We want a small solar-powered toy race car for our web shop: an open-wheel formula car in early-2000s style, with wings at both ends, wishbones showing at the front and an airbox. It's for kids of eight and up. You put it in the sun and it drives straight off; no batteries to buy, charge or ship. The pack will say 1.1 V and 55 mW in full sun, so that's your power. Most returns on toys like this say "doesn't go", so it has to start by itself in two thirds of full sun and do at least 0.6 m/s in full sun on a smooth, level floor.

It ships fully built, in a tray pocket of 125 x 55 x 30 mm, and should weigh no more than 25 g. The packed car must survive a 1 m drop. Kids will also lean on it: allow for a flat hand pressing down on the solar panel with 50 N for a moment. It will sit on sunny window sills for months, and it has to pass the usual toy safety tests in Europe and the US.

We expect 50,000 a year and need it under $3 ex works. The maker is an ordinary toy factory with its own toolroom, moulding, printing, welding and assembly lines. Its suppliers do sheet metal, castings, turned parts, wire, rubber, foam, textiles, motors and electronics. Tell me what you'd build and where it's weak.

The designer's answer:

**What 55 mW has to move**

At 1.1 V, 55 mW is 50 mA. Two thirds of full sun gives about 33 mA. I allow 10 mN of drag for a car of about 20 g. On wheels of 8 mm radius that is 0.08 mN m at the axle, an estimate to be tested.

The other cases:
- **Hand:** 50 N on the middle of the panel puts about 15 N on each rear wheel and 10 N on each front wheel. A hand can also land on a corner. That puts about 38 N on one rear wheel or 29 N on one front wheel, and I size the axles and front arms for it.
- **Drop:** I assume 200 g for the packed car.

**1. Gear the motor once**

The motor is a coreless 6 x 12 mm type, wound slow (20 ohm, 1.4 mN m per A) because the panel limits the current. It loses 10 mA to its own friction.

- Full sun: 1.4 x 0.040 = 0.056 mN m at the shaft. Direct drive would not start the car.
- One spur stage of 8 to 36 teeth gives 4.5:1. At 85% efficiency the axle gets 0.21 mN m.
- Two thirds of full sun: 1.4 x 0.023 x 4.5 x 0.85 = 0.12 mN m, against 0.08 needed.

At module 0.3 the gear is 11.2 mm across. A wheel of 44 teeth would add 1.2 mm of radius, more than the 1.1 mm of ground clearance left under this one. A second stage would add gears, a shaft and friction.

**2. Put the panel between the axles**

Over the tail, the rear tyres leave only 28 mm of width, and the rear wing would shade the panel. Between the axles there is room for 34.4 x 28.5 mm, in the place of the cockpit.

Two silicon cells in series give the 1.1 V. They lie left and right of a 6.4 mm middle band. The airbox beam is 4.4 mm wide and hangs over that band, so a high sun reaches both cells. The airbox reaches only 7 mm over the panel. At 13 mm, a sun from the side at 42 degrees would darken about 30% of one cell and leave 0.07 mN m, too little to start.

**3. Let one moulding set the gear mesh**

The motor lies across the car, 6.6 mm from the rear axle, so plain spur gears work. Lengthwise it would need a crown or worm gear.

The floor holds both motor and axle:
- Two pairs of jaws, 5.92 mm apart, spring onto the 6 mm can.
- Two forks with 1.42 mm slots take the 1.3 mm axle.
- Jaws and forks are cut in the same half of the mould, so mismatch between halves does not move the centres.

The motor's axis sits 5 degrees above the axle. Level with it, the can would reach down to 4.8 mm, into the floor, whose top is at 5 mm.

In a 200 g jolt the 1.4 g motor pulls with 2.7 N. Four jaws pressing with about 1 N each hold roughly 1.2 N by friction. A rib of the body therefore stands 0.1 mm over the can.

The gear dips through the floor into a closed well, which keeps grit and fingers out and clears the ground by about 1.1 mm.

**4. Split the body where the panel has to go in**

Body and airbox in one piece would cover the rear 7 mm of the panel, which then could not drop in. The engine cover with its airbox is therefore a separate piece, and a toe under it stands 0.1 mm over the panel. The rear wing is separate too, because its plane overhangs the tail and the body's mould could not draw there. That makes four mouldings: floor, body, engine cover and rear wing.

All are ABS in a light-stabilised grade, for the window sill. Walls are mostly 1 mm, and 1.1 mm in the body's nose, flanks and deck, which carry the car. Four 1.7 mm tapping screws join them, and none shows from above.

**5. Axles that take a hand**

Each axle is 1.3 mm wire. At the rear, with the end float taken up, the load stands 4.9 mm outside the bearing: 38 N x 4.9 mm / 0.216 mm³ = 860 MPa. Soft wire would bend. Hardened 23MnB4 yields at about 1,050 MPa, which wire of 1.2 mm would exceed. Within its tolerance the wire may be 1.255 mm, and then sees 960 MPa. That is too close to an approximate yield: the supplier must guarantee the 1,050 MPa, or the wire must be thicker. At the front, 29 N at 5.2 mm gives 700 MPa.

The front axle runs in 1.5 mm eyes on the floor's lower wishbones. Skirts on the body's upper wishbones back the eyes, so both pairs carry. With 29 N on one wheel, the axle levers 34 N onto that eye. Arms 2.1 mm thick at the root would see about 50 MPa, and ABS yields at about 42. They are therefore 2.6 mm thick at the root and 2 mm at the hub, which I estimate at 31 MPa. At the rear, the body rests directly on the axle.

Both axles run dry in the ABS. Friction is about 0.2 N x 0.3 x 0.65 mm = 0.04 mN m, which fits the drag allowance. Ball bearings would cut it, but four of them work against the $3 aim.

**6. Wheels that grip and cover the wire**

Foam rings of 15.6 mm stretch from a 9.1 mm bore onto a 9.9 mm seat, so they need no glue. The rims press onto knurled wire in blind holes 5 mm deep, which cover the wire ends. The axle bottoms in them, and that sets 0.6 mm of end float.

**7. Fix and wire the panel**

Two foam pads of 25 x 8 x 1 mm hold the panel. Each lies in a frame 0.7 mm high, on which a pressed panel lands. A key on the seat centres the panel by a notch in its rear edge.

A keyed two-pin plug joins the motor's own leads to a socket under the panel. Floor and body can then be built apart, and the plug goes in one way only. The leads pass a clip on the floor and a loop of slack.

**Making, at 50,000 a year**

- **Floor:** injection moulded, with a side pin for each front eye.
- **Body:** injection moulded, with one slide under the nose tip.
- **Engine cover:** injection moulded, with two slides that meet in the airbox slot.
- **Rear wing:** injection moulded, parted along the plane, with one slide between the stays.
- **Rims:** injection moulded ABS; two splits form the tyre seat.
- **Gears:** moulded, acetal for the wheel and PA6 for the pinion, with all teeth in one mould half.
- **Axles:** wire, knurled, hardened and nickel plated. The rear one is headed first, which gives it a raised seat and a collar for the gear.
- **Tyres:** cut from extruded EVA sponge tube.
- **Pads:** die-cut from double-sided foam strip.
- **Bought:** motor with leads and plug, panel, socket, screws.

**Assembly**

1. Press the pinion on the motor and the gear on the rear axle; solder the socket to the panel.
2. Slide the front axle through its eyes.
3. Press motor and rear axle into the floor, in mesh. Clip the leads and run the drive while it lies open.
4. Stick the panel on the body, then screw on the engine cover from inside.
5. Lay the body on its back beside the floor, plug in, and turn it over onto the floor.
6. Stand the rear wing in its channel and drive three screws from below.
7. Fit the tyres to the rims, press on the wheels, and try the car in light.

For service, the same three screws open the car with its wheels on.

**Check against the brief**

| Target | Verdict |
|---|---|
| 125 x 55 x 30 mm | Met: about 110 x 47.6 x 26 mm |
| 25 g | Estimated at 17 to 20 g; to be weighed |
| 1.1 V, 55 mW, no battery | Met by the panel's rating |
| Start in two thirds of full sun | 0.12 against 0.08 mN m with both cells lit, and 0.086 with the airbox's shadow on one, which is too close to call; to be tested |
| 0.6 m/s in full sun | About 0.75 m/s (900 rpm x 50 mm a turn); to be tested |
| 50 N flat hand | Not shown yet for 50 N on one corner of the panel: up to 960 of about 1,050 MPa in the rear axle, about 31 of 42 in the front arms when cool; see the weak spots; to be tested |
| 1 m packed drop | To be tested |
| Months in the sun | Stabilised ABS; to be tested |
| Toy safety | To be tested |
| Under $3 | Not costed, so open until parts and labour are priced; one gear stage, plain bearings, moulded plastics and press fits serve it |

**Weak spots**

- 50 N on a rear corner of the panel leaves the thinnest axle only about 9% below its yield. On a front corner it leaves the front arms about a quarter below theirs, by estimate, and less once the sun has warmed the ABS. The arms have to be worked out with the grade's yield when hot, and widened if they fall short.
- At 2.6 mm the front arms are thick beside walls of 1.1 mm, and may show sink marks.
- The front arms are for a brief press. A lasting load on the panel should stay well under 40 N, which on a front corner puts about 25 MPa in them, and at that ABS creeps. The limit has to come from the grade's creep data.
- Under a hand the foam tyres sink, and the gear well may touch the ground. Whether its 0.8 mm wall bears that, and stays off the gear, must be worked out before release; if not, it needs a thicker wall or firmer tyres. The well also rules out rough ground.
- The teeth tolerate about 0.13 mm of centre error, and I expect the floor to hold 0.12. First mouldings must prove it.
- A low sun from the side lets the airbox shade one cell, which throttles both. At 42 degrees, where a level panel gets two thirds of full sun, up to about 20% of that cell is dark; the 26 mA left give 0.086 mN m. That is 7% over a drag which is itself an estimate, so a start isn't certain there. If the measured drag is higher, the airbox must become shorter or lower. Full shade stops the car.

design.py (build123d, millimetres) builds the pieces and their assembly, and ends with product, the parts list, where each made piece names the folder of its shop programs. Its other words: bodies: what moves as one, the first standing still; joins: how the copies of a body hold; joints: a tree, each at 0 in the pose drawn; couples: gears, screws, belts and cables; rolls: how it runs on the floor; cables: drawn only; order: each copy with the way it comes from, and how far; show: about six seconds of the product at work; along: threaded on before the wire is fixed; yearly: how many are made in a year; spec: the ratings, loads, sizes and flows of such a product; drives: what moves each axis; tolerances: datums, sizes and fits that matter, by piece. Part 1 of 2:

FILE: design.py
"""Solar formula racing car: four ABS mouldings, four foam-tyred wheels, a solar panel and a coreless motor that drives the rear axle through one spur stage.

x runs across the car, y from the front axle toward the tail, z up from the ground. The four mouldings share that origin.
"""

from functools import cache
from math import acos, cos, pi, radians, sin, tan

from build123d import *


# Mouldings
WALL = 1  # the wings have the full wall too, so that they fill
BODY_WALL = 1.1  # nose, flanks, deck and webs, which carry the car and lead the melt the furthest
DRAFT = 1
LEAN = tan(radians(DRAFT))
RIB_LEAN = 0.6 * LEAN  # ribs, blades and end plates
SHUT_LEAN = tan(radians(4))  # steps of a parting, where steel shuts on steel
LEAD_IN, ROOT_R = 0.3, 0.3
ACROSS = 25  # further out than any moulding reaches
FIT = 0.15  # at each side of a moulding that lies in another

# Four tapping screws hold the mouldings together from below, and three pegs locate them
SCREW_D, SCREW_L, TAIL_SCREW_L, SCREW_POINT, HEAD_D, HEAD_H = 1.7, 6, 8, 1.4, 3.2, 1.4
PILOT_D, CLEAR_D, BOSS_D, POCKET_D, POCKET_H = 1.3, 2, 3.8, 3.6, 1.6
NOSE_SCREW_Y, FLOOR_SCREW_Y, COVER_SCREW_Y, TAIL_SCREW_Y = 4.6, 50, 58.6, 76.6
NOSE_PILOT_TOP = 15.9
PEG_D, PEG_L, PEG_PLAY = 1.6, 2, 0.1
AXLE_PEG = (-6.5, 73.2)  # sets the body on the floor, next to the rear axle
COVER_PEGS = [(5.5, 59), (-5.5, 59)]

# Wheels and axles
WHEELBASE = 70
TYRE_D, TYRE_W, TYRE_BORE, TYRE_EDGE = 15.6, 8, 9.1, 0.6
AXLE_Z = TYRE_D / 2
AXLE_D, AXLE_CHAMFER = 1.3, 0.15
AXLE_PLAY, END_FLOAT = 0.2, 0.6
KNURL_L, KNURL_RISE, RIM_GRIP = 4, 0.05, 0.02  # the grip is on the plain wire; the crests of a straight knurl rise above it and bite into the bore
BORE_BAND, WIRE_BAND = [-0.035, 0.035], [-0.045, 0]  # the limits of each pressed bore, and of the axle under it
FRONT_HUB_X, FRONT_HUB_D, FRONT_HUB_T = 14.6, 8, 1.3  # x of the outer face
EYE_D, EYE_PLAY = 3.6, 0.25  # the axle runs in an eye of the lower wishbone, on which the upper one rests
REAR_HUB_X, REAR_HUB_D = 13.8, 7.2  # split at the axle's height
FORK_X, FORK_L, FORK_RISE, FORK_PLAY = 9.8, 3.8, 1.5, 0.12  # two forks of the floor set the rear axle fore and aft
CAP_W = AXLE_D + 0.6  # the body rests on the axle with a flat, and leaves it free fore and aft
RIM_D, RIM_CUP, RIM_MOUTH, RIM_FLANGE, RIM_LIP = 10.3, 7.8, 8.5, 0.3, 0.6
RIM_SEAT = 9.9
RIM_W = RIM_FLANGE + TYRE_W + RIM_LIP
RIM_BOSS_D, RIM_BOSS_H, RIM_TIP_D, RIM_TIP_H = 3.1, 5.5, 1.6, 7.9
RIM_HOLE = 5  # the axle bottoms in it, which sets the end float
SPOKES, SPOKE_H = 5, 4.8
FRONT_RIM_X, REAR_RIM_X = FRONT_HUB_X + END_FLOAT / 2, REAR_HUB_X + END_FLOAT / 2
FRONT_AXLE_L, REAR_AXLE_L = 2 * (FRONT_RIM_X + RIM_HOLE), 2 * (REAR_RIM_X + RIM_HOLE)

# Motor, gears and leads
MODULE, PINION_TEETH, GEAR_TEETH, SHIFT, PRESSURE_ANGLE = 0.3, 8, 36, 0.45, 20
PINION_ADDENDUM, GEAR_ADDENDUM, TOOTH_DEPTH = 0.9, 1.1, 2.5  # modules
BACKLASH, ROOT_RELIEF = 0.12, 0.05  # the backlash comes off the gear's teeth; the pinion's are relieved at the root to pass their tips
RATIO = GEAR_TEETH / PINION_TEETH
CENTRES = MODULE * (PINION_TEETH + GEAR_TEETH) / 2  # one half of the floor's mould holds it to 0.12, play and run-out included; the teeth run on over 0.13 either way
MOTOR_RISE = 5  # degrees above the axle
MOTOR_Y, MOTOR_Z = WHEELBASE - CENTRES * cos(radians(MOTOR_RISE)), AXLE_Z + CENTRES * sin(radians(MOTOR_RISE))
MOTOR_X = 5  # front face of the can
MOTOR_D, MOTOR_L, MOTOR_SHAFT, MOTOR_SHAFT_L, MOTOR_NOSE, MOTOR_CAP = 6, 12, 0.8, 4, 2.2, 0.4  # coreless motor 6 x 12
MOTOR_MIDDLE = MOTOR_X - MOTOR_L / 2
PINION_GRIP, GEAR_GRIP = 0.03, 0.03  # on the plain shaft; both sit on a knurl, and the motor's is 0.86 over its crests
CRADLE_PITCH, JAW_W, JAW_RISE, JAW_GRIP = 8.4, 1.6, 1.4, 0.04  # the can springs each jaw out by the grip, and it presses with 1 N
STOP_CLEAR_R = 2.2
KEEPER_Z = MOTOR_Z + MOTOR_D / 2 + 0.1  # a rib of the body stands just over the can, and keeps it down in a crash
PINION_GAP, PINION_W = 1, 3
GEAR_W, GEAR_WEB, GEAR_RIM_D, GEAR_HUB_D, GEAR_HUB_L = 2, 1, 8, 3.4, 3.5
GEAR_X = MOTOR_X + PINION_GAP + PINION_W / 2  # middle of both rows of teeth
GEAR_SEAT_D, COLLAR_D, COLLAR_T = 1.5, 2.1, 0.5
COLLAR_X = GEAR_X + GEAR_W / 2 - GEAR_HUB_L  # the face on which the gear stops
BLISTER_R, BLISTER_W, BLISTER_WALL = 5.9, 3.4, 0.8  # the closed well under the gear clears the ground by 1.1
LEAD_D, LEAD_PITCH, LEAD_TAIL, LEAD_BEND = 0.6, 2.4, 0.6, 2  # 32 AWG
CLIP_X, CLIP_Y, CLIP_L, CLIP_H, CLIP_GAP = -9.5, 53, 2, 3, 1  # the clip pinches both leads
LOOP_X, LOOP_Y, LOOP_R = -10, 31.5, 3  # 42 mm of lead beyond the clip; 35 reach the body when it lies on its back beside the floor

# JST SH plug on the motor's leads, and its upright socket under the panel
PLUG_X, PLUG_Y, PIN_PITCH = -8.5, 42.8, 1
HEADER = (4, 2.9, 4.25)
PLUG_NOSE, PLUG_HEAD, PLUG_GRIP, PLUG_KEY = (3, 1.9, 3), (4, 2.8, 2.05), 0.02, 0.5
PIN, CONTACT, PAD = (0.2, 0.5, 3.4), (0.6, 0.9), (0.6, 1.55, 0.1)
MATED_H = HEADER[2] + PLUG_HEAD[2]

# Nose
NOSE_PLAN = [(4.5, 26.8), (4.3, 10), (4, 0), (3.6, -10), (3.2, -17), (2.7, -20.5), (1.8, -23), (0, -23.9)]  # half width at the seam, y
NOSE_TOP = [(-25, 9.6), (-21, 11.8), (-16, 13.6), (-10, 15.2), (-2, 16.6), (6, 17.2), (16, 17.5), (28, 17.5)]  # y, z on the middle line
CROWN_R, SHOULDER_R = 22, 0.4
SEAM_Z, SEAM_DROP, SEAM_SAG = 9.2, (13, 23), 1.1  # the seam curves down to the floor between these y
TIP_UNDER = [(-25, 9.3), (-21.3, 8.5)]  # y, z
PYLON_FRONT, PYLON_BACK, PYLON_RAKE = TIP_UNDER[1][0], -15, 1.5
NOSE_RIB_Y, NOSE_RIB_W, NOSE_RIB_Z = 20, 1.1, 17.9

# Front wing
WING_X = 17.1  # middle of the end plates
WING_FRONT, WING_SWEEP, WING_BACK = -22.5, 0.9, -11.1
WING_Z, WING_RISE, WING_DIP_X = 5.4, 1, 14
WING_BELLY = 0.8  # the underside deepens by this toward the middle
SCALLOP = [(3, -15), (8.5, -14), (12.2, WING_BACK)]
BEAD_R = 0.55  # raised edge along the scallop
FRONT_PLATE_Y, FRONT_PLATE_Z, FRONT_PLATE_T = (-22.8, -10.2), (5.1, 8.5), 1.2

# Front suspension; an arm is its y and half chord at the nose, then at the hub
ARM_ROOT_X, ARM_TIP_X, ARM_ROOT_T, ARM_TIP_T = 3.6, FRONT_HUB_X - FRONT_HUB_T, 2.6, 2  # to bear a hand
UPPER_ARMS, UPPER_ARM_Z = [(-3.1, 1.6, -1.6, 1.1), (7, 1.5, 1.5, 1.2)], (10.9, 9.9)
LOWER_ARMS, LOWER_ARM_Z = [(-2.9, 1.8, -1.4, 1.4), (7.2, 1.6, 1.8, 1.2)], (7.65, 6.15)
UPPER_LEDGE, LOWER_LEDGE = (4.9, -6.1, -0.7), (4.6, -5.4, -0.9)  # x, and from y to y
BRIDGE = (1.2, 3, 1.2)  # between the arms, at the hub
SKIRT_T, SKIRT_W = 1.2, 6.2  # under the upper bridge; it backs the eye, so that both wishbones bear as one frame, at 31 MPa under 34 N
KEEL_FRONT, KEEL_RAKE, KEEL_Z = -7, 1.2, 6.1
KEEL_DROP = (10, 16)  # the keel falls to the floor between these y
AXLE_NOTCH = AXLE_D + 0.4

# Floor
FLOOR_Z = 4
FLOOR_TOP = FLOOR_Z + WALL
FLOOR_X, FLOOR_BACK = 17.6, 59.3
VANE = [(6.8, 9.4, 9.5), (7.1, 13, 9.4), (8.3, 15.9, 9), (10.7, 18.9, 8.1), (14, 21.2, 6.8), (17, 22.9, 5.6)]  # x, y, top
LIP_Y, LIP_H, LIP_PLAY = (28, 38), 1.5, 0.2

# Sidepods and tail
POD_X, TAIL_X = 17.3, 11.9
POD_FLANK = [(POD_X, 39), (16.9, 45), (16.1, 50), (14.9, 55.5), (13.1, 60), (TAIL_X, 64)]
POD_FRONT = [(3.6, 23.5), (12.7, 24.6), (POD_X, 25.6)]
POD_TOP, POD_CORNER, POD_EDGE = 16.9, 2, 0.5
MOUTH_X, MOUTH_TOP = (5.8, 12.6), 14.5  # a notch in the body, closed below by a sill of the floor
SILL_Z, SILL_T = (7.8, 8.9), 1.25
SEAT_Z, SEAT_Y = 13.6, (26.8, 55.7)
WELL_X, WELL_BACK = (5, 12), 29.4  # the seat is open behind each mouth
WINDOW = (6, 3.9)  # three in a row between the pads; the far one takes the panel's socket
WEB_X, WEB_Y = 4.2, (24.4, 46)  # the flanks of the nose run on under the panel
TIE_Y, TIE_Z = 30.5, 7.6  # a cross wall behind each mouth ties web and flank together, over the leads
RAMP, RAMP_X, RAMP_T = [(33.5, 7.8), (44, 8.5), (50, 9.7), (55, 11.2), (63, 13.7)], 17.9, 1.2
RAMP_BEVEL = 1.5  # under the winglet's trailing edge, to clear the tyre
FLANK_STEP = 0.3  # the flank steps in under the ramp; the step's ends lean with the parting
DRUM_R = 7  # the tail is round about the rear axle
DECK_Z = AXLE_Z + DRUM_R
TRAY_FRONT = WHEELBASE - REAR_HUB_D / 2  # from here back the seam lies at the axle's height
FIN = [(62.6, 14.2), (65.5, 16.8), (69.3, 18), (70.4, 14.2)]
SOCKET_X, SOCKET_BACK, SOCKET_L, SOCKET_Z = 3.8, 78.5, 5, 13  # the block for the rear wing

# Solar panel
PANEL_W, PANEL_L, BOARD_T, RESIN_T, RESIN_EDGE = 34.4, 28.5, 0.6, 1.6, 1.1
TAPE_L, TAPE_W, TAPE_T, TAPE_CORNER = 25, 8, 1, 0.5
TAPE_PLAY, TAPE_PROUD = 0.2, 0.3  # each pad lies in a frame of the seat, on which a pressed panel lands
FRAME_L, FRAME_W = TAPE_L + 2 * (TAPE_PLAY + WALL), TAPE_W + 2 * (TAPE_PLAY + WALL)
TAPE_Y = (TIE_Y + (FRAME_W - WALL) / 2, SEAT_Y[1] - FRAME_W / 2)
KEY_W, KEY_H, NOTCH_L = 1.6, 2.2, 1.3  # a key of the seat centres the panel by a notch under the airbox
PANEL_Y, PANEL_Z = sum(SEAT_Y) / 2, SEAT_Z + TAPE_T
CELL_W, CELL_L, CELL_X, INLAY = 12, 26.2, 9.2, 0.2  # the cells lie under clear resin, and are drawn flush with it
FINGERS, FINGER_PITCH, FINGER_W, BUS_W = 4, 2.9, 0.25, 0.9

# Engine cover and airbox
ROOF = [(55.5, 14.6, 19.3), (62, 10.5, 18.6), (68, 7.6, 17.4), (72.3, 4.4, 16.3)]  # y, half width, top
ROOF_FRONT, ROOF_BACK, EAVE = 56, 72.2, 0.9
CAP_AT, CAP_D, CAP_BEAD = (6.8, 61.3), 3, 0.3  # filler caps
SPINE = [(48.5, 25.6), (51.5, 25.2), (55, 24.3), (62, 21.2), (71.8, 16.6)]  # further forward, it would shade too much of a cell
SPINE_W, SPINE_L, SPINE_CHIN, SPINE_EDGE = 3.9, SPINE[-1][0] - SPINE[0][0], 21.4, 0.4
SLOT = [(49.7, 20), (49.7, 24.2), (52.3, 23.8), (56, 22.3), (56, 19.5)]
BEAM = [(49.4, 18.2, 20.9), (57, 17.5, 20), (70, 16.1, 16.8)]  # y, underside, top of the flank
BEAM_W, BEAM_RIDGE = 4.4, 0.7
SUNK_X, SUNK = 1.8, [(50.3, 19.3), (50.3, 22), SLOT[3], (63.3, 19.4), (63.3, 18.8), (56, 19.4)]  # a field sunk in each flank
PIP_Z, PIP_D, PIP_L = 23.5, 0.8, 2.4
TOE_Y, TOE_W, TOE_Z = 52, 2.4, PANEL_Z + BOARD_T + RESIN_T + 0.1  # a toe under the beam keeps the panel down

# Rear wing
PLANE = [(71.8, 18.6), (75.7, 19.5), (78.9, 21.7)]  # y, z of its middle line
REAR_PLATE = [(70.9, 15.8), (71.1, 22.5), (79.5, 22.3), (81.3, 19.5), (86.1, 19.6), (86.2, PLANE[0][1]), (86, 9.2), (82, 9.2), (75, 13.4)]
REAR_PLATE_X, REAR_PLATE_T = 10.8, 1.25
PLATE_RIB_Y, PLATE_RIB_Z, PLATE_RIB_H = 74, (14.4, 19), 0.6  # on the inside of each end plate
STAY_X, STAY_Y, STAY_T, STAY_HEEL_R = 1.8, (74.8, 80.5), 1.2, 1.8
FOOT_Z, FOOT_BACK = (AXLE_Z + WALL, 14.2), 2 * TAIL_SCREW_Y - STAY_Y[0]  # the foot joins the stays and takes the tail screw

FRONT_VIEW = Plane.XZ  # sketches of x, z; its normal points to the nose
SIDE_VIEW = Plane.YZ  # sketches of y, z
UP, DOWN = (Align.CENTER, Align.CENTER, Align.MIN), (Align.CENTER, Align.CENTER, Align.MAX)  # a solid stands on its place, or hangs from it


def at_y(y):
    return FRONT_VIEW.offset(-y)


def mirrored(points):
    """The same points on the far side of the car, in reverse order."""
    return [(-x, *rest) for x, *rest in reversed(points) if x]


def outline(plane, *runs):
    """A face on plane through runs of points: a list is a straight chain, a tuple a smooth curve."""
    with BuildSketch(plane) as face:
        with BuildLine():
            for run, following in zip(runs, runs[1:] + runs[:1]):
                if isinstance(run, tuple):
                    Spline(*run)
                elif len(run) > 1:
                    Polyline(*run)
                if run[-1] != following[0]:
                    Line(run[-1], following[0])
        make_face()
    return face.sketch


def nose_plan(z, inset=0.0, lean=LEAN):
    """The nose from above at height z."""
    inset += (z - SEAM_Z) * lean
    half = [(x - inset, y) for x, y in NOSE_PLAN[:-2]] + [(max(x - inset * 0.8, 0), y + inset * 0.7) for x, y in NOSE_PLAN[-2:-1]] + [(0, NOSE_PLAN[-1][1] + inset)]
    return outline(Plane.XY.offset(z), tuple(half + mirrored(half)))


def crown(y, top):
    """What lies under the crowned top of the nose at y."""
    with BuildSketch(at_y(y)) as face:
        with BuildLine():
            half = NOSE_PLAN[0][0] + 1.5
            edge = top - half**2 / (2 * CROWN_R)
            arc = ThreePointArc((-half, edge), (0, top), (half, edge))
            Polyline(arc @ 1, (half, 0), (-half, 0), arc @ 0)
        make_face()
    return face.sketch


@cache
def nose(inset=0.0):
    """The nose as one solid, down to below the floor; with inset, the room inside it."""
    with BuildPart() as part:
        loft([nose_plan(z, inset) for z in (FLOOR_Z - 1, POD_TOP + 2)], ruled=True)
        loft([crown(y, top - inset * 1.05) for y, top in NOSE_TOP], mode=Mode.INTERSECT)
        if not inset:
            top = max(part.faces(), key=lambda f: f.center().Z)
            fillet([e for e in top.edges() if e.bounding_box().size.Y > 1], SHOULDER_R)
    return part.part


def seam(start):
    """The line on which the nose stands on the keel, from start to the sidepods."""
    front, back = SEAM_DROP
    return [(start, SEAM_Z), (front, SEAM_Z)], ((front, SEAM_Z), ((front + back) / 2, SEAM_Z - SEAM_SAG), (back, FLOOR_TOP))


def pod_plan(z, inset, front):
    """Sidepods and tail from above."""
    flank = [(x - inset, y) for x, y in POD_FLANK]
    back = [(TAIL_X - inset, SOCKET_BACK + 1)]
    return outline(Plane.XY.offset(z), [(POD_X - inset, front)], tuple(flank), back + mirrored(back), tuple(mirrored(flank)), [(inset - POD_X, front)])


def pod_side(inset, front):
    """Panel seat, deck and round tail from the side."""
    deck = inset * BODY_WALL / WALL
    r, step = DRUM_R - deck, SEAT_Y[1] + deck
    with BuildSketch(SIDE_VIEW) as face:
        with BuildLine():
            Polyline((WHEELBASE + r, AXLE_Z), (WHEELBASE + r, 0), (front, 0), (front, SEAT_Z - inset), (step, SEAT_Z - inset), (step, AXLE_Z + r), (WHEELBASE, AXLE_Z + r))
            RadiusArc((WHEELBASE, AXLE_Z + r), (WHEELBASE + r, AXLE_Z), r)
        make_face()
    return face.sketch


@cache
def pod(inset=0.0, wall=0.0, front=POD_FRONT[-1][1] + 0.4):
    """Sidepods and tail as one solid; with inset and wall, the room inside them."""
    with BuildPart() as part:
        loft([pod_plan(z, inset + (z - FLOOR_TOP) * LEAN, front - 1) for z in (FLOOR_Z - 1, POD_TOP)], ruled=True)
        extrude(pod_side(wall, front), ACROSS, both=True, mode=Mode.INTERSECT)
        if not inset:
            rim = [e for e in part.edges() if abs(e.center().X) > TAIL_X - 1 and abs(e.bounding_box().min.Z - SEAT_Z) < 0.01 and e.bounding_box().size.Y > 1]
            fillet(rim, POD_EDGE)
    return part.part


def front_plan(z, inset=0.0):
    """The swept front wall of the sidepods from above; with inset, the room behind it."""
    shift = inset + (z - FLOOR_TOP) * LEAN
    side, back = (POD_X - shift - 0.05, shift - inset + SILL_T) if inset else (POD_X + 0.2, shift)
    half = [(x, y + back) for x, y in POD_FRONT[:-1]] + [(side, POD_FRONT[-1][1] + shift), (side, SEAT_Y[0] + 3 * inset)]
    return outline(Plane.XY.offset(z), half + mirrored(half))


def front_y(x):
    """The foot of the front wall's face, between the nose and the outer edge of the mouth."""
    (x0, y0), (x1, y1) = POD_FRONT[:2]
    return y0 + (y1 - y0) * (x - x0) / (x1 - x0)


@cache
def front_wall():
    """The wall ahead of the panel, with round top corners."""
    with BuildPart() as part:
        loft([front_plan(z) for z in (FLOOR_TOP - 1, POD_TOP + 1)], ruled=True)
        with BuildSketch(at_y(SEAT_Y[0] + 1)) as frame:
            half = [(POD_X + 2 * LEAN, FLOOR_TOP - 2), (POD_X - (POD_TOP - FLOOR_TOP) * LEAN, POD_TOP)]
            Polygon(*half, *mirrored(half), align=None)
            fillet([v for v in frame.vertices() if v.Y > POD_TOP - 1], POD_CORNER)
        extrude(amount=6, mode=Mode.INTERSECT)
        facets = [f for f in part.faces() if f.normal_at().Y < -0.9]
        fillet([e for e in part.edges() if sum(e in f.edges() for f in facets) == 1 and e.center().Z > FLOOR_TOP], POD_EDGE)
        split(bisect_by=Plane.XY.offset(FLOOR_TOP))
    return part.part


def wing_height(x):
    """Half a wall under the top of the front wing, which dips under the nose."""
    return WING_Z + WING_RISE * sin(pi / 2 * min(abs(x) / WING_DIP_X, 1)) ** 2


def wing_belly(x):
    return WING_BELLY * cos(pi / 2 * x / WING_X) ** 2


def wing_row(x):
    front, z, thick = WING_FRONT + WING_SWEEP * sin(pi / 2 * x / WING_X) ** 2, wing_height(x) - wing_belly(x) / 2, WALL + wing_belly(x)
    with BuildSketch(SIDE_VIEW.offset(x)) as face:
        SlotCenterPoint(((front + WING_BACK) / 2, z), (front + thick / 2, z), thick)
    return face.sketch


def both_sides(shape):
    return [shape, shape.mirror(Plane.YZ)]


@cache
def front_wing():
    """A plane with a beaded scallop in each trailing edge, between two end plates."""
    with BuildPart() as part:
        loft([wing_row(WING_X * k / 6) for k in range(-6, 7)])
        with BuildSketch():
            with BuildLine():
                edge = ThreePointArc(*SCALLOP)
                Polyline(edge @ 1, (SCALLOP[-1][0], WING_BACK + 1), (0, WING_BACK + 1), (0, SCALLOP[0][1]), edge @ 0)
            make_face()
            mirror(about=Plane.YZ)
        extrude(amount=SEAM_Z, mode=Mode.SUBTRACT)
        with BuildPart(mode=Mode.PRIVATE) as bead:
            spots = [edge @ t + (edge % t).cross(Vector(0, 0, 1)) * (BEAD_R + 0.1) for t in (-0.02, 0.25, 0.5, 0.75, 0.96)]
            with BuildLine():
                path = Spline(*[(p.X, p.Y, wing_height(p.X) + WALL / 2 - 0.15) for p in spots])
            with BuildSketch(Plane(path @ 0, z_dir=path % 0)):
                Circle(BEAD_R)
            sweep()
        add(both_sides(bead.part))
        with BuildPart(mode=Mode.PRIVATE) as plate:
            with Locations((WING_X, sum(FRONT_PLATE_Y) / 2, sum(FRONT_PLATE_Z) / 2)):
                Box(FRONT_PLATE_T, FRONT_PLATE_Y[1] - FRONT_PLATE_Y[0], FRONT_PLATE_Z[1] - FRONT_PLATE_Z[0])
            fillet(plate.edges().filter_by(Axis.X), 0.6)
            fillet([e for f in plate.faces().filter_by(Axis.X) for e in f.edges()], 0.3)
        add(both_sides(plate.part))
    return part.part


def arm_height(x, heights):
    """The middle of a wishbone at x."""
    return heights[0] + (heights[1] - heights[0]) * (x - ARM_ROOT_X) / (ARM_TIP_X - ARM_ROOT_X)


def oval(x, y, z, half_chord, thick):
    with BuildSketch(SIDE_VIEW.offset(x)) as face:
        with Locations((y, z)):
            Ellipse(half_chord, thick / 2)
    return face.sketch


def half_hub(y, inner, outer, diameter, keep):
    """The upper or lower half of a split bearing hub on the near side."""
    with BuildPart() as part:
        with Locations(((inner + outer) / 2, y, AXLE_Z)):
            Cylinder(diameter / 2, outer - inner, rotation=(0, 90, 0))
        chamfer(part.edges().filter_by(GeomType.CIRCLE).sort_by(Axis.X)[-1], LEAD_IN)
        split(bisect_by=Plane.XY.offset(AXLE_Z), keep=keep)
        split(bisect_by=Plane((outer, y, AXLE_Z), z_dir=(-1, 0, -LEAN if keep == Keep.TOP else LEAN)))
    return part.part


def rear_hub(keep):
    return half_hub(WHEELBASE, TAIL_X - WALL / 2, REAR_HUB_X, REAR_HUB_D, keep)


def wishbone(arms, heights, ledge, keep):
    """Two oval arms from the flank to a half hub, on the near side; the front one starts from a ledge."""
    tip, (ledge_x, ledge_front, ledge_back) = ARM_TIP_X + 0.2, ledge
    with BuildPart() as part:
        add(half_hub(0, ARM_TIP_X, FRONT_HUB_X, FRONT_HUB_D, keep))
        for root_y, root_chord, tip_y, tip_chord in arms:
            loft([oval(ARM_ROOT_X, root_y, heights[0], root_chord, ARM_ROOT_T), oval(tip, tip_y, arm_height(tip, heights), tip_chord, ARM_TIP_T)])
        with Locations((tip, 0, heights[1])):
            Box(*BRIDGE, align=(Align.MAX, Align.CENTER, Align.CENTER))
        with BuildSketch(SIDE_VIEW.offset(ledge_x)):
            with Locations(((ledge_front + ledge_back) / 2, heights[0] - 0.05)):
                RectangleRounded(ledge_back - ledge_front, ARM_ROOT_T + 0.2, 0.7)
        extrude(amount=ARM_ROOT_X - 0.4 - ledge_x)
    return part.part


def peg(x, y, z, way=1):
    """A locating peg that stands on z, with a lead-in at its tip."""
    with BuildPart() as part:
        with Locations((x, y, z + way * PEG_L / 2)):
            Cylinder(PEG_D / 2, PEG_L)
        chamfer(part.edges().filter_by(GeomType.CIRCLE).sort_by(Axis.Z)[-1 if way > 0 else 0], LEAD_IN)
    return part.part


def turned(x, y, profile):
    """An upright round body through (radius, z) points."""
    with BuildPart() as part:
        revolve(outline(Plane(origin=(x, y, 0), x_dir=(1, 0, 0), z_dir=(0, -1, 0)), [(0, profile[0][1]), *profile, (0, profile[-1][1])]), Axis((x, y, 0), (0, 0, 1)))
    return part.part


def bore(x, y, diameter, start, end):
    """An upright hole with a lead-in where it starts."""
    r = diameter / 2
    return turned(x, y, [(r + LEAD_IN, start), (r, start + (LEAD_IN if end > start else -LEAD_IN)), (r, end)])


def screw_way(y, underside, top):
    """The pocket for a screw's head in the floor, and the hole from there to top."""
    seat = underside + POCKET_H
    return turned(0, y, [(POCKET_D / 2, underside - 1), (POCKET_D / 2, seat), (CLEAR_D / 2, seat), (CLEAR_D / 2, top)])


def block(x, y, z, width, length, height, taper=0.6 * DRAFT):
    """A drafted block that stands on z."""
    with BuildPart() as part:
        with BuildSketch(Plane.XY.offset(z)):
            with Locations((x, y)):
                Rectangle(width, length)
        extrude(amount=height, taper=taper)
    return part.part


def ramp_line(drop):
    return tuple((y, z - drop) for y, z in RAMP)


def step_ends(z):
    """The front and back end of the step under the ramp at height z."""
    (front, low), *_, (back, high) = ramp_line(RAMP_T / 2)
    return (front - (low - z) * SHUT_LEAN, z), (back + (high - z) * SHUT_LEAN, z)


def jambs(z):
    """The inner and outer edge of a mouth at height z; it widens downward."""
    flare = (MOUTH_TOP - z) * LEAN
    return MOUTH_X[0] - flare, MOUTH_X[1] + flare


def mouth(front):
    """The notch of the near sidepod, from front to the panel's seat."""
    foot = [(x, 0) for x in jambs(0)]
    with BuildPart() as part:
        extrude(outline(at_y(front), foot + [(x, MOUTH_TOP) for x in MOUTH_X[::-1]]), SEAT_Y[0] - front, dir=(0, 1, 0))
    return part.part


def socket_plan():
    with BuildSketch(Plane.XY.offset(AXLE_Z)) as face:
        with Locations((0, SOCKET_BACK)):
            RectangleRounded(2 * SOCKET_X, SOCKET_L, 0.8, align=(Align.CENTER, Align.MAX))
    return face.sketch


def wing_channel():
    """The channel in the tail in which the rear wing's foot stands; it is open to the back."""
    front = STAY_Y[0] - FIT
    return block(0, front + SOCKET_L / 2, FOOT_Z[0], 2 * STAY_X + STAY_T + FIT, SOCKET_L, DECK_Z - FOOT_Z[0], -0.6 * DRAFT)


def eye_notch():
    """Room for the near eye in the upper half of its hub."""
    with BuildPart() as part:
        with BuildSketch(SIDE_VIEW.offset(ARM_TIP_X - FIT)):
            with Locations((0, AXLE_Z)):
                RectangleRounded(EYE_D + 2 * EYE_PLAY, EYE_D, EYE_D / 2 - EYE_PLAY)
        extrude(amount=FRONT_HUB_T + FIT)
    return part.part


def skirt():
    """The wall behind the near eye, slotted for the axle."""
    inner = ARM_TIP_X - FIT - SKIRT_T
    with BuildPart() as part:
        with Locations((inner, 0, AXLE_Z)):
            Box(SKIRT_T + 2 * FIT, SKIRT_W, UPPER_ARM_Z[1] - AXLE_Z, align=(Align.MIN, Align.CENTER, Align.MIN))
            Box(ACROSS, AXLE_NOTCH, AXLE_NOTCH, mode=Mode.SUBTRACT)
    return part.part


def panel_seat():
    """A frame round each pad of tape, and the key on the rear one."""
    with BuildPart() as part:
        with BuildSketch(Plane.XY.offset(SEAT_Z)):
            with Locations(*[(0, y) for y in TAPE_Y]):
                Rectangle(FRAME_L, FRAME_W)
                RectangleRounded(FRAME_L - 2 * WALL, FRAME_W - 2 * WALL, TAPE_CORNER, mode=Mode.SUBTRACT)
        extrude(amount=TAPE_T - TAPE_PROUD)
        with Locations((0, SEAT_Y[1] - WALL / 2, SEAT_Z)):
            Box(KEY_W, WALL, KEY_H, align=(Align.CENTER, Align.CENTER, Align.MIN))
        chamfer(part.edges().group_by(Axis.Z)[-1].filter_by(Axis.Y), LEAD_IN)
    return part.part


def body_room():
    """The hollow of nose, sidepods and tail, which is open below."""
    with BuildPart() as room:
        add(pod(FLANK_STEP + BODY_WALL, WALL, SEAT_Y[0] + 0.5))
        loft([front_plan(z, FLANK_STEP + BODY_WALL) for z in (FLOOR_Z, SEAT_Z - WALL)], ruled=True)
        with BuildPart():
            add(nose(BODY_WALL))
            front, back, top = PYLON_FRONT + BODY_WALL, SEAT_Y[0] - BODY_WALL, POD_TOP + 1
            extrude(outline(SIDE_VIEW, [(front, 0), (front + top * LEAN, top), (back - 0.1, top), (back, SEAT_Z - WALL - 0.2), (SEAT_Y[0], SEAT_Z - WALL - 0.2), (SEAT_Y[0], 0)]), ACROSS, both=True, mode=Mode.INTERSECT)
    return room.part


def sidepods():
    """Sidepods and tail down to the seam. A ramp rises along each flank to a winglet, and under it the flank leans in."""
    front, (back, land) = RAMP[0][0], ramp_line(RAMP_T / 2)[-1]
    with BuildPart() as part:
        add(pod())
        with BuildPart(mode=Mode.SUBTRACT):
            extrude(outline(SIDE_VIEW, ramp_line(RAMP_T / 2), list(step_ends(0)[::-1])), ACROSS, both=True)
            loft([pod_plan(z, FLANK_STEP - (z - FLOOR_TOP) * RIB_LEAN, SEAT_Y[0]) for z in (-1, POD_TOP)], ruled=True, mode=Mode.SUBTRACT)
        with BuildPart():
            extrude(outline(SIDE_VIEW, ramp_line(0), ramp_line(RAMP_T)[::-1]), ACROSS, both=True)
            edge = [(POD_X + 0.1, front - 1), (RAMP_X, RAMP[1][0]), (RAMP_X, back + 1)]
            extrude(outline(Plane.XY, edge + mirrored(edge)), POD_TOP, dir=(0, 0, 1), mode=Mode.INTERSECT)
            extrude(outline(SIDE_VIEW, [(back, land), (back - RAMP_BEVEL, land - RAMP_BEVEL), (back, land - RAMP_BEVEL)]), ACROSS, both=True, mode=Mode.SUBTRACT)
        end = SOCKET_BACK + 2
        extrude(outline(SIDE_VIEW, [(0, -1), (0, FLOOR_TOP), (TRAY_FRONT - 2 * FIT, FLOOR_TOP), (TRAY_FRONT - FIT, AXLE_Z), (end, AXLE_Z), (end, -1)]), ACROSS, both=True, mode=Mode.SUBTRACT)
    return part.part


def make_body():
    with BuildPart() as body:
        # Nose: its tip stands out over the pylon that carries the front wing
        add(nose())
        straight, fall = seam(PYLON_BACK + PYLON_RAKE)
        under = [(SEAT_Y[0] + 1, FLOOR_TOP), (SEAT_Y[0] + 1, 0), (TIP_UNDER[0][0], 0), *TIP_UNDER, (PYLON_FRONT, WING_Z), (PYLON_BACK, WING_Z), (PYLON_BACK, WING_Z + WALL)]
        extrude(outline(SIDE_VIEW, straight, fall, under), ACROSS, both=True, mode=Mode.SUBTRACT)
        with BuildPart() as rib:
            with Locations((0, SEAT_Y[0], NOSE_RIB_Z)):
                Box(NOSE_RIB_W, SEAT_Y[0] - NOSE_RIB_Y, WALL, align=(Align.CENTER, Align.MAX, Align.MAX))
            fillet(rib.edges().group_by(Axis.Z)[-1].filter_by(Axis.Y), 0.3)
        add(front_wing())
        # Sidepods and tail, with the block that takes the rear wing
        add(sidepods())
        add(front_wall())
        fillet([e for e in body.edges() if abs(e.center().X) < MOUTH_X[0] and abs(e.center().Y - POD_FRONT[0][1]) < 1 and e.bounding_box().size.Z > 5], POD_EDGE)
        extrude(socket_plan(), SOCKET_Z - AXLE_Z, taper=DRAFT)
        add(body_room(), mode=Mode.SUBTRACT)
        # A bulkhead closes the back of the pylon
        with BuildPart():
            add(block(0, PYLON_BACK - WALL / 2 - 0.2, WING_Z - WALL, 2 * NOSE_PLAN[0][0], BODY_WALL, SEAT_Z, -0.6 * DRAFT))
            add(nose(WALL / 2), mode=Mode.INTERSECT)
        # Upper wishbones, rear hubs and fins
        add(both_sides(wishbone(UPPER_ARMS, UPPER_ARM_Z, UPPER_LEDGE, Keep.TOP)))
        add(both_sides(skirt()))
        add(both_sides(rear_hub(Keep.TOP)))
        add(both_sides(extrude(outline(SIDE_VIEW.offset(TAIL_X - 0.25), tuple(FIN[:3]), [FIN[3]]), BODY_WALL, dir=(-1, 0, 0), mode=Mode.PRIVATE)))
        # Mouths, and the panel's seat with its wells and windows
        add(both_sides(mouth(POD_FRONT[0][1] - 1)), mode=Mode.SUBTRACT)
        ledge, rise = SEAT_Y[0], NOSE_RIB_Z - SEAT_Z + 1
        extrude(outline(SIDE_VIEW, [(ledge, SEAT_Z), (ledge - rise * LEAN, SEAT_Z + rise), (ledge + 1, SEAT_Z + rise)]), ACROSS, both=True, mode=Mode.SUBTRACT)
        with Locations(*[(side * sum(WELL_X) / 2, SEAT_Y[0], SEAT_Z) for side in (1, -1)]):
            Box(WELL_X[1] - WELL_X[0], WELL_BACK - SEAT_Y[0], WALL + 0.1, align=(Align.CENTER, Align.MIN, Align.MAX), mode=Mode.SUBTRACT)
        with Locations(*[(k * PLUG_X, PLUG_Y, SEAT_Z) for k in (-1, 0, 1)]):
            Box(*WINDOW, WALL + 0.1, align=(Align.CENTER, Align.CENTER, Align.MAX), mode=Mode.SUBTRACT)
        add(panel_seat())
        # Two webs and their cross walls carry the nose into the sidepods, and a rib stands over the motor
        add(both_sides(block(WEB_X, sum(WEB_Y) / 2, FLOOR_TOP, BODY_WALL, WEB_Y[1] - WEB_Y[0], SEAT_Z - WALL / 2 - FLOOR_TOP, -0.6 * DRAFT)))
        flank = POD_X - FLANK_STEP - WALL / 2
        add(both_sides(block((WEB_X + flank) / 2, TIE_Y, TIE_Z, flank - WEB_X, BODY_WALL, SEAT_Z - WALL / 2 - TIE_Z, -0.6 * DRAFT)))
        add(block(MOTOR_MIDDLE, MOTOR_Y, KEEPER_Z, CRADLE_PITCH + JAW_W, BODY_WALL, DECK_Z - WALL / 2 - KEEPER_Z, -DRAFT))
        # Bosses for the floor's screws and its peg, and holes for the engine cover's
        for x, y, foot, diameter, end in (
            (0, NOSE_SCREW_Y, KEEL_Z + POCKET_H + WALL, PILOT_D, NOSE_PILOT_TOP),
            (0, FLOOR_SCREW_Y, FLOOR_TOP + POCKET_H, PILOT_D, SEAT_Z),
            (*AXLE_PEG, FLOOR_TOP, PEG_D + PEG_PLAY, SEAT_Z - 1.5 * WALL),
        ):
            with BuildPart():
                add(turned(x, y, [(BOSS_D / 2, foot), (BOSS_D / 2 + POD_TOP * RIB_LEAN, foot + POD_TOP)]))
                add(nose(WALL / 2) if y < SEAT_Y[0] else pod(WALL / 2, WALL / 2), mode=Mode.INTERSECT)
            add(bore(x, y, diameter, foot, end), mode=Mode.SUBTRACT)
        add([bore(x, y, PEG_D + 2 * FIT, DECK_Z, DECK_Z - PEG_L) for x, y in COVER_PEGS], mode=Mode.SUBTRACT)
        add(bore(0, COVER_SCREW_Y, CLEAR_D, DECK_Z, DECK_Z - PEG_L), mode=Mode.SUBTRACT)
        # Channel for the rear wing, over a shelf that the tail screw clamps
        with BuildPart():
            add(block(0, SOCKET_BACK - SOCKET_L / 2, AXLE_Z, 2 * SOCKET_X - FIT, SOCKET_L, DRUM_R, -0.6 * DRAFT))
            add(pod(WALL / 2, WALL / 2), mode=Mode.INTERSECT)
        add([wing_channel(), turned(0, TAIL_SCREW_Y, [(CLEAR_D / 2, AXLE_Z), (CLEAR_D / 2, FOOT_Z[0])])], mode=Mode.SUBTRACT)
        # Notches for the front eyes, and the flats that rest on the rear axle
        add(both_sides(eye_notch()), mode=Mode.SUBTRACT)
        with Locations((0, WHEELBASE, AXLE_Z)):
            Box(2 * ACROSS, CAP_W, AXLE_D + AXLE_PLAY, mode=Mode.SUBTRACT)
    return body.part


def vane_row(k):
    """The upright section of a vane at its point k: round on top, drafted below."""
    (x, y, top), before, after = VANE[k], VANE[max(k - 1, 0)], VANE[min(k + 1, len(VANE) - 1)]
    way = Vector(after[0] - before[0], after[1] - before[1], 0).normalized()
    half, foot = WALL / 2, FLOOR_Z - 1
    with BuildSketch(Plane((x, y, 0), x_dir=(-way.Y, way.X, 0), z_dir=way)) as face:
        with BuildLine():
            arc = ThreePointArc((-half, top - half), (0, top), (half, top - half))
            Polyline(arc @ 1, (half + (top - foot) * LEAN, foot), (-half - (top - foot) * LEAN, foot), arc @ 0)
        make_face()
    return face.sketch


def keel_line(lift):
    """The bottom of the keel from the side, raised by lift."""
    return [(KEEL_FRONT + KEEL_RAKE + lift, KEEL_Z + lift), (KEEL_DROP[0], KEEL_Z + lift), (KEEL_DROP[1], FLOOR_Z + lift), (SEAM_DROP[1], FLOOR_Z + lift)]


def keel():
    """The channel under the nose, with the lower wishbones and the eyes of the front axle."""
    with BuildPart() as part:
        loft([nose_plan(z) for z in (FLOOR_Z - 1, SEAM_Z + 1)], ruled=True)
        extrude(outline(SIDE_VIEW, *seam(KEEL_FRONT), keel_line(0)[::-1]), ACROSS, both=True, mode=Mode.INTERSECT)
        add(both_sides(wishbone(LOWER_ARMS, LOWER_ARM_Z, LOWER_LEDGE, Keep.BOTTOM)))
        add(both_sides(half_hub(0, ARM_TIP_X, FRONT_HUB_X, EYE_D, Keep.TOP)))
        with BuildPart(mode=Mode.SUBTRACT):
            loft([nose_plan(z, WALL, -RIB_LEAN) for z in (FLOOR_Z, SEAM_Z + 1)], ruled=True)
            rim = [(SEAT_Y[0], FLOOR_TOP), (SEAT_Y[0], SEAM_Z + 1), (KEEL_FRONT + WALL, SEAM_Z + 1)]
            extrude(outline(SIDE_VIEW, keel_line(WALL)[:-1] + rim), ACROSS, both=True, mode=Mode.INTERSECT)
        with Locations((0, 0, AXLE_Z - AXLE_NOTCH / 2)):
            Box(2 * UPPER_LEDGE[0], AXLE_NOTCH, SEAM_Z, align=(Align.CENTER, Align.CENTER, Align.MIN), mode=Mode.SUBTRACT)
    return part.part


def tray():
    """The lower half of the round tail, with the lower halves of the rear hubs."""
    with BuildPart() as part:
        with Locations((0, WHEELBASE, AXLE_Z)):
            Cylinder(DRUM_R, 2 * TAIL_X, rotation=(0, 90, 0))
        with Locations((0, TRAY_FRONT, FLOOR_Z)):
            Box(2 * ACROSS, ACROSS, AXLE_Z - FLOOR_Z, align=(Align.CENTER, Align.MIN, Align.MIN), mode=Mode.INTERSECT)
        with BuildPart(mode=Mode.SUBTRACT):
            with Locations((0, WHEELBASE, AXLE_Z)):
                Cylinder(DRUM_R - WALL, 2 * (TAIL_X - WALL), rotation=(0, 90, 0))
            split(bisect_by=Plane.XY.offset(FLOOR_TOP))
        extrude(socket_plan(), FLOOR_TOP - AXLE_Z)
        add(both_sides(rear_hub(Keep.BOTTOM)))
    return part.part


def fork():
    """The near fork of the rear axle before it is slotted. It is part of the tray's wall up to the seam, and stands inside the body above it."""
    with BuildPart() as part:
        add(block(FORK_X, WHEELBASE, FLOOR_TOP, WALL, FORK_L, AXLE_Z + FORK_RISE - FLOOR_TOP))
        add(block(FORK_X + WALL / 2, WHEELBASE, FLOOR_TOP, WALL + 0.4, FORK_L - 2 * FIT, AXLE_Z - FLOOR_TOP))
    return part.part


def open_slot(y, half, foot, top, radius):
    """From the side: an upright slot with round corners at its foot and a lead-in at its top."""
    side = [(half, foot), (half, top - 2 * LEAD_IN), (half + LEAD_IN, top)]
    with BuildSketch(SIDE_VIEW) as face:
        with Locations((y, 0)):
            Polygon(*side, *mirrored(side), align=None)
        fillet(face.vertices().group_by(Axis.Y)[0], radius)
    return face.sketch


def blister(wall=0.0):
    """The room for the gear where it dips through the floor; with wall, the closed well round it."""
    radius = BLISTER_R + wall
    foot = AXLE_Z - radius - 0.1
    with BuildPart() as part:
        add(block(GEAR_X, WHEELBASE, foot, BLISTER_W - 0.1 + 2 * wall, ACROSS, FLOOR_TOP - wall / 2 - foot, -0.6 * DRAFT))
        with Locations((GEAR_X, WHEELBASE, AXLE_Z)):
            Cylinder(radius, ACROSS, rotation=(0, 90, 0), mode=Mode.INTERSECT)
    return part.part


def cradle():
    """Two pairs of jaws that spring onto the motor's can and centre it, between a stop for each end."""
    gap, rise = MOTOR_D / 2 - JAW_GRIP, MOTOR_Z - FLOOR_TOP
    with BuildPart() as part:
        add([block(MOTOR_MIDDLE + side * CRADLE_PITCH / 2, MOTOR_Y, FLOOR_TOP, JAW_W, 2 * (gap + WALL), rise + JAW_RISE) for side in (1, -1)])
        extrude(open_slot(MOTOR_Y, gap, MOTOR_Z - MOTOR_D / 2, MOTOR_Z + JAW_RISE, 2 * ROOT_R), ACROSS, both=True, mode=Mode.SUBTRACT)
        # The stop at the back stays under the leads, that at the front outside the pinion
        add(block(MOTOR_X - MOTOR_L - FIT - WALL / 2, MOTOR_Y, FLOOR_TOP, WALL, MOTOR_D - 1, rise - 1))
        with BuildPart():
            reach = STOP_CLEAR_R + WALL
            add(block(MOTOR_X + FIT + WALL / 2, MOTOR_Y - reach / 2, FLOOR_TOP, WALL, reach, rise - 0.4))
            with Locations((MOTOR_X, MOTOR_Y, MOTOR_Z)):
                Cylinder(STOP_CLEAR_R, MOTOR_L, rotation=(0, 90, 0), mode=Mode.SUBTRACT)
    return part.part


def screw_ways():
    """What the floor's three screws need of it; the tail screw's pocket is open to the back."""
    tail = screw_way(TAIL_SCREW_Y, FLOOR_Z, AXLE_Z) + block(0, TAIL_SCREW_Y + POCKET_D / 2, FLOOR_Z - 1, POCKET_D, POCKET_D, POCKET_H + 1, 0)
    return [screw_way(y, z, z + POCKET_H + WALL) for y, z in ((NOSE_SCREW_Y, KEEL_Z), (FLOOR_SCREW_Y, FLOOR_Z))] + [tail]


def sill():
    """The wall under the near mouth, flush with the front of the sidepod."""
    inner, outer = jambs(FLOOR_TOP)
    edge = [(x, front_y(x)) for x in (inner + FIT, outer - FIT)]
    with BuildPart() as part:
        extrude(outline(Plane.XY.offset(FLOOR_TOP), edge + [(x, y + SILL_T) for x, y in edge[::-1]]), SILL_Z[1] - FLOOR_TOP + 1, dir=(0, 0, 1), taper=DRAFT)
        split(bisect_by=Plane((inner, 0, SILL_Z[0]), z_dir=(SILL_Z[1] - SILL_Z[0], 0, inner - outer)))
    return part.part


def make_floor():
    with BuildPart() as floor:
        # Plate, vanes, sills, keel and tray
        half = [(VANE[2][0] - 3, KEEL_DROP[1]), *[(x - 0.2, y + 0.2) for x, y, _ in VANE[3:]], (FLOOR_X, VANE[-1][1] + 0.1), (FLOOR_X, FLOOR_BACK), (TAIL_X + 2, FLOOR_BACK), POD_FLANK[-1], (TAIL_X, TRAY_FRONT + 1)]
        with BuildSketch(Plane.XY.offset(FLOOR_Z)) as plate:
            Polygon(*half, *mirrored(half), align=None)
            fillet([v for v in plate.vertices() if abs(v.Y - FLOOR_BACK) < 0.01], 1)
        extrude(amount=WALL, dir=(0, 0, 1))
        with BuildPart(mode=Mode.PRIVATE) as vane:
            loft([vane_row(k) for k in range(len(VANE))])
            split(bisect_by=Plane.XY.offset(FLOOR_Z))
            # It ends round, on the plate's corner
            x, y, top = VANE[-1]
            end = FLOOR_X + 0.05 - x
            add(turned(x, y, [(end, FLOOR_Z), (end - 0.02, top - 0.3), (end - 0.3, top + 0.05)]))
        add(both_sides(vane.part))
        add(both_sides(sill()))
        add(keel())
        add(tray())
        # The drive: a closed well under the gear, the axle's forks and the motor's cradle
        add(blister(BLISTER_WALL))
        add(blister(), mode=Mode.SUBTRACT)
        add(both_sides(fork()))
        add(cradle())
        # Lips that back the flanks, the clip for the leads, the peg and the pads of the screws
        with Locations(*[(side * (POD_X - FLANK_STEP - BODY_WALL - LIP_PLAY - WALL / 2), sum(LIP_Y) / 2, FLOOR_TOP + LIP_H / 2) for side in (1, -1)]):
            Box(WALL, LIP_Y[1] - LIP_Y[0], LIP_H)
        with BuildPart() as clip:
            with Locations(*[(CLIP_X + side * (CLIP_GAP + WALL) / 2, CLIP_Y, FLOOR_TOP + CLIP_H / 2) for side in (1, -1)]):
                Box(WALL, CLIP_L, CLIP_H)
            chamfer(clip.edges().group_by(Axis.Z)[-1].filter_by(Axis.Y).sort_by(Axis.X)[1:3], LEAD_IN)
        add(peg(*AXLE_PEG, FLOOR_TOP))
        pad = POCKET_D + 2 * WALL
        add(block(0, NOSE_SCREW_Y, KEEL_Z + WALL, pad + WALL, pad, POCKET_H))
        add(turned(0, FLOOR_SCREW_Y, [(pad / 2, FLOOR_TOP), (pad / 2, FLOOR_TOP + POCKET_H)]))
        add(screw_ways(), mode=Mode.SUBTRACT)
        # The rear axle's slot through forks and hubs, and the holes of the front eyes
        half = (AXLE_D + FORK_PLAY) / 2
        extrude(open_slot(WHEELBASE, half, AXLE_Z - (AXLE_D + AXLE_PLAY) / 2, AXLE_Z + FORK_RISE, AXLE_D / 2), ACROSS, both=True, mode=Mode.SUBTRACT)
        with Locations((0, 0, AXLE_Z)):
            Cylinder((AXLE_D + AXLE_PLAY) / 2, 2 * ACROSS, rotation=(0, 90, 0), mode=Mode.SUBTRACT)
        with Locations(*[on_axis(side * (FRONT_HUB_X - LEAD_IN), 0, AXLE_Z, side) for side in (1, -1)]):
            Cone((AXLE_D + AXLE_PLAY) / 2, (AXLE_D + AXLE_PLAY) / 2 + LEAD_IN, LEAD_IN, align=(Align.CENTER, Align.CENTER, Align.MIN), mode=Mode.SUBTRACT)
    return floor.part


def roof_row(y, half, top, inset=0.0):
    with BuildSketch(at_y(y)) as face:
        with BuildLine():
            eave, drop = DECK_Z + EAVE, inset * 1.2
            arc = ThreePointArc((-half, eave - drop), (0, top - drop), (half, eave - drop))
            Polyline(arc @ 1, (half + 0.05, DECK_Z - 2), (-half - 0.05, DECK_Z - 2), arc @ 0)
        make_face()
    return face.sketch


@cache
def roof(inset=0.0):
    """The arched roof of the engine cover; with inset, the room under it."""
    front, back, foot, rise = ROOF_FRONT + inset, ROOF_BACK - inset, DECK_Z - inset / 5, 8
    with BuildPart() as part:
        loft([roof_row(*row, inset) for row in ROOF])
        extrude(outline(SIDE_VIEW, [(front, foot), (front + 2 * rise * LEAN, foot + rise), (back - 2 * rise * LEAN, foot + rise), (back, foot)]), ACROSS, both=True, mode=Mode.INTERSECT)
    return part.part


def beam_row(y, under, top):
    half = [(BEAM_W / 2, under), (BEAM_W / 2 - 0.08, top), (WALL / 2, top + BEAM_RIDGE)]
    return outline(at_y(y), half + mirrored(half))

def spine_section(half):
    """The spine from the front: it narrows upward."""
    foot, rise = DECK_Z - 1, 13
    side = [(half, foot), (half - rise * LEAN, foot + rise)]
    return outline(at_y(SPINE[0][0] - 1), side + mirrored(side))


def airbox_room(grown=0.0):
    """The groove that cores out the beam and the spine from below."""
    front, back, step, foot = BEAM[0][0] + WALL - grown, SPINE[-1][0] - 3 + grown, SLOT[-1][0] + WALL - grown, DECK_Z - 1
    with BuildPart() as part:
        top = [(front + 0.2, BEAM[0][2] - 0.7), (step, BEAM[1][2] - 0.7), (step + 0.1, SLOT[3][1] - 0.3), (SPINE[3][0], SPINE[3][1] - 1.4), (back - 0.1, SPINE[4][1])]
        extrude(outline(SIDE_VIEW, [(front, foot), *[(y, z + grown) for y, z in top], (back, foot)]), ACROSS, both=True)
        extrude(spine_section(SPINE_W / 2 + 0.1 - WALL + grown), SPINE_L + 2, dir=(0, 1, 0), mode=Mode.INTERSECT)
    return part.part


def make_engine_cover():
    front, back = SPINE[0][0], SPINE[-1][0]
    with BuildPart() as cover:
        add(roof())
        # Airbox: a slotted blade on a ridged beam, with a pip on its face
        with BuildPart() as blade:
            root, belly = ROOF_FRONT + WALL / 2, BEAM[0][1] + 1
            chin = [(back, DECK_Z + 0.5), (root, DECK_Z + 0.5), (root, belly), (BEAM[0][0] + 0.3, belly), (BEAM[0][0] + 0.2, SPINE_CHIN - 0.9), (front - 0.1, SPINE_CHIN)]
            extrude(outline(SIDE_VIEW, tuple(SPINE), chin), ACROSS, both=True)
            extrude(spine_section(SPINE_W / 2 + 0.1), SPINE_L + 2, dir=(0, 1, 0), mode=Mode.INTERSECT)
            fillet([e for e in blade.edges() if e.geom_type == GeomType.BSPLINE or e.center().Z > SPINE_CHIN + 1 and e.center().Y < front + 0.5], SPINE_EDGE)
            extrude(outline(SIDE_VIEW, [SLOT[0]], tuple(SLOT[1:4]), [SLOT[4]]), ACROSS, both=True, mode=Mode.SUBTRACT)
        loft([beam_row(*row) for row in BEAM], ruled=True)
        add(both_sides(extrude(outline(SIDE_VIEW.offset(SUNK_X), SUNK), WALL, dir=(1, 0, 0), mode=Mode.PRIVATE)), mode=Mode.SUBTRACT)
        with Locations((0, front + 0.05, PIP_Z)):
            Cylinder(PIP_D / 2, PIP_L - PIP_D)
            with Locations((0, 0, (PIP_L - PIP_D) / 2), (0, 0, (PIP_D - PIP_L) / 2)):
                Sphere(PIP_D / 2)
        # Filler caps
        for side in (1, -1):
            spot, normal = max(roof().find_intersection_points(Axis((side * CAP_AT[0], CAP_AT[1], 0), (0, 0, 1))), key=lambda hit: hit[0].Z)
            with Locations(Plane(spot - normal * 0.05, z_dir=normal)):
                Torus(CAP_D / 2, CAP_BEAD)
        # Cored from below, round a screw boss, the toe and two locating pegs
        with BuildPart(mode=Mode.SUBTRACT):
            add([roof(WALL), airbox_room()])
            rise = SPINE[0][1] - DECK_Z
            add(turned(0, COVER_SCREW_Y, [(BOSS_D / 2, DECK_Z), (BOSS_D / 2 + rise * RIB_LEAN, DECK_Z + rise)]), mode=Mode.SUBTRACT)
        add(bore(0, COVER_SCREW_Y, PILOT_D, DECK_Z, DECK_Z + SCREW_L + 0.2), mode=Mode.SUBTRACT)
        add(block(0, TOE_Y, TOE_Z, TOE_W, WALL, BEAM[0][2] - 0.4 - TOE_Z, -0.6 * DRAFT))
        for x, y in COVER_PEGS:
            add(peg(x, y, DECK_Z, -1))
            add(turned(x, y, [(PEG_D / 2, DECK_Z), (PEG_D / 2 + 0.05, ROOF[1][2] - 1)]))
    return cover.part


def blade_section(x, thickness, rows):
    """An upright blade from the front, through (z, gain in thickness on each face)."""
    faces = [[(x + side * (thickness / 2 + gain), z) for z, gain in rows] for side in (1, -1)]
    return outline(at_y(WHEELBASE), faces[0] + faces[1][::-1])


def stay_gap(back):
    """The room between the stays, over and behind the foot; it widens toward the tail."""
    with BuildPart() as part:
        for front, low in ((STAY_Y[0] - 0.3, FOOT_Z[1]), (FOOT_BACK, FOOT_Z[0] - 1)):
            rows = []
            for y in (front, back):
                flare = (y - FOOT_BACK) * LEAN
                half = [(STAY_X - STAY_T / 2 + flare, z) for z in (low - flare, PLANE[-1][1])]
                rows.append(outline(at_y(y), half + mirrored(half)))
            loft(rows)
    return part.part


def make_rear_wing():
    waist, (front, back) = PLANE[0][1], STAY_Y
    with BuildPart() as wing:
        with BuildSketch(SIDE_VIEW):
            with BuildLine(mode=Mode.PRIVATE):
                camber = ThreePointArc(*PLANE)
            SlotArc(camber, WALL)
        extrude(amount=REAR_PLATE_X, both=True)
        # End plates, thickest at the height of the leading edge
        with BuildPart(mode=Mode.PRIVATE) as plate:
            with BuildSketch(SIDE_VIEW.offset(REAR_PLATE_X)) as side_view:
                Polygon(*REAR_PLATE, align=None)
                fillet([v for v in side_view.vertices() if abs(v.Y - waist) > 0.01], 0.5)
            extrude(amount=REAR_PLATE_T, both=True)
            section = blade_section(REAR_PLATE_X, REAR_PLATE_T, [(waist + rise, -abs(rise) * RIB_LEAN) for rise in (-10, 0, 5)])
            extrude(section, ACROSS, dir=(0, 1, 0), mode=Mode.INTERSECT)
        add(both_sides(plate.part))
        low, high = PLATE_RIB_Z
        add(both_sides(block(REAR_PLATE_X - REAR_PLATE_T / 2, PLATE_RIB_Y, low, 2 * PLATE_RIB_H, WALL, high - low, -0.6 * DRAFT)))
        # Twin stays with round heels, on one foot
        with BuildPart():
            sole = FOOT_Z[0]
            with BuildSketch(SIDE_VIEW) as stay:
                trail = (PLANE[2][0] + WALL / 2 - 0.05, PLANE[2][1] - 0.1)
                Polygon((front, sole), (front - 0.15, PLANE[1][1] - 0.5), PLANE[1], trail, (back, waist), (back - 0.15, sole), align=None)
                fillet(stay.vertices().group_by(Axis.Y)[0].sort_by(Axis.X)[-1], STAY_HEEL_R)
            extrude(amount=ACROSS, both=True)
            section = blade_section(0, 2 * STAY_X + STAY_T, [(z, (z - FOOT_Z[1]) * RIB_LEAN) for z in (sole, PLANE[2][1])])
            extrude(section, ACROSS, dir=(0, 1, 0), mode=Mode.INTERSECT)
            add([stay_gap(back + 1), bore(0, TAIL_SCREW_Y, PILOT_D, sole, FOOT_Z[1] + 0.2)], mode=Mode.SUBTRACT)
    return wing.part


def make_rim():
    """A deep cup with a lip, spokes and a boss; axis along z, the closed inner face on z = 0."""
    cup, seat, flange, boss, tip, grip = RIM_CUP / 2, RIM_SEAT / 2, RIM_D / 2, RIM_BOSS_D / 2, RIM_TIP_D / 2, (AXLE_D - RIM_GRIP) / 2
    with BuildPart() as rim:
        outside = [(flange, 0), (flange, RIM_FLANGE), (seat, 2 * RIM_FLANGE), (seat, RIM_W - RIM_LIP), (flange, RIM_W - RIM_LIP), (flange, RIM_W)]
        inside = [(RIM_MOUTH / 2, RIM_W), (cup, RIM_W - 2 * RIM_LIP), (cup - RIM_W * RIB_LEAN, WALL)]
        hub = [(boss + RIM_BOSS_H * LEAN, WALL), (boss, RIM_BOSS_H), (tip + 0.1, RIM_BOSS_H + 0.8), (tip, RIM_TIP_H - LEAD_IN), (tip - LEAD_IN, RIM_TIP_H), (0, RIM_TIP_H)]
        hole = [(0, RIM_HOLE), (grip, RIM_HOLE), (grip, LEAD_IN), (grip + LEAD_IN, 0)]
        revolve(outline(FRONT_VIEW, outside + inside + hub + hole), Axis.Z)
        fillet(rim.edges().filter_by(GeomType.CIRCLE).filter_by_position(Axis.Z, WALL - 0.01, WALL + 0.01), ROOT_R)
        with BuildSketch(Plane.XY.offset(WALL)):
            with PolarLocations((boss + cup) / 2, SPOKES):
                Rectangle(cup - boss + 0.6, WALL)
        extrude(amount=SPOKE_H - WALL, taper=0.6 * DRAFT)
    return rim.part


def make_tyre():
    """Stretched over the rim's seat, between its flanges, it grows to 16.2 across. It is drawn as cut"""
    with BuildPart() as tyre:
        Cylinder(TYRE_D / 2, TYRE_W, align=(Align.CENTER, Align.CENTER, Align.MIN))
        fillet(tyre.edges().filter_by(GeomType.CIRCLE), TYRE_EDGE)
        Hole(TYRE_BORE / 2)
    return tyre.part


def axle(length):
    """Hardened and plated wire. The knurls under the rims and the gear are rolled on it, but left undrawn"""
    with BuildPart() as part:
        Cylinder(AXLE_D / 2, length)
        chamfer(part.edges().filter_by(GeomType.CIRCLE), AXLE_CHAMFER)
    return part.part


def make_front_axle():
    return axle(FRONT_AXLE_L)


def make_rear_axle():
    """The gear slips clear over the rim's knurl, and is pressed onto a raised seat as far as a collar"""
    seat, end = GEAR_SEAT_D / 2, COLLAR_X + GEAR_HUB_L
    with BuildPart() as part:
        add(axle(REAR_AXLE_L))
        add(turned(0, 0, [(COLLAR_D / 2, COLLAR_X - COLLAR_T), (COLLAR_D / 2, COLLAR_X), (seat, COLLAR_X), (seat, end - LEAD_IN), (AXLE_D / 2, end)]))
    return part.part
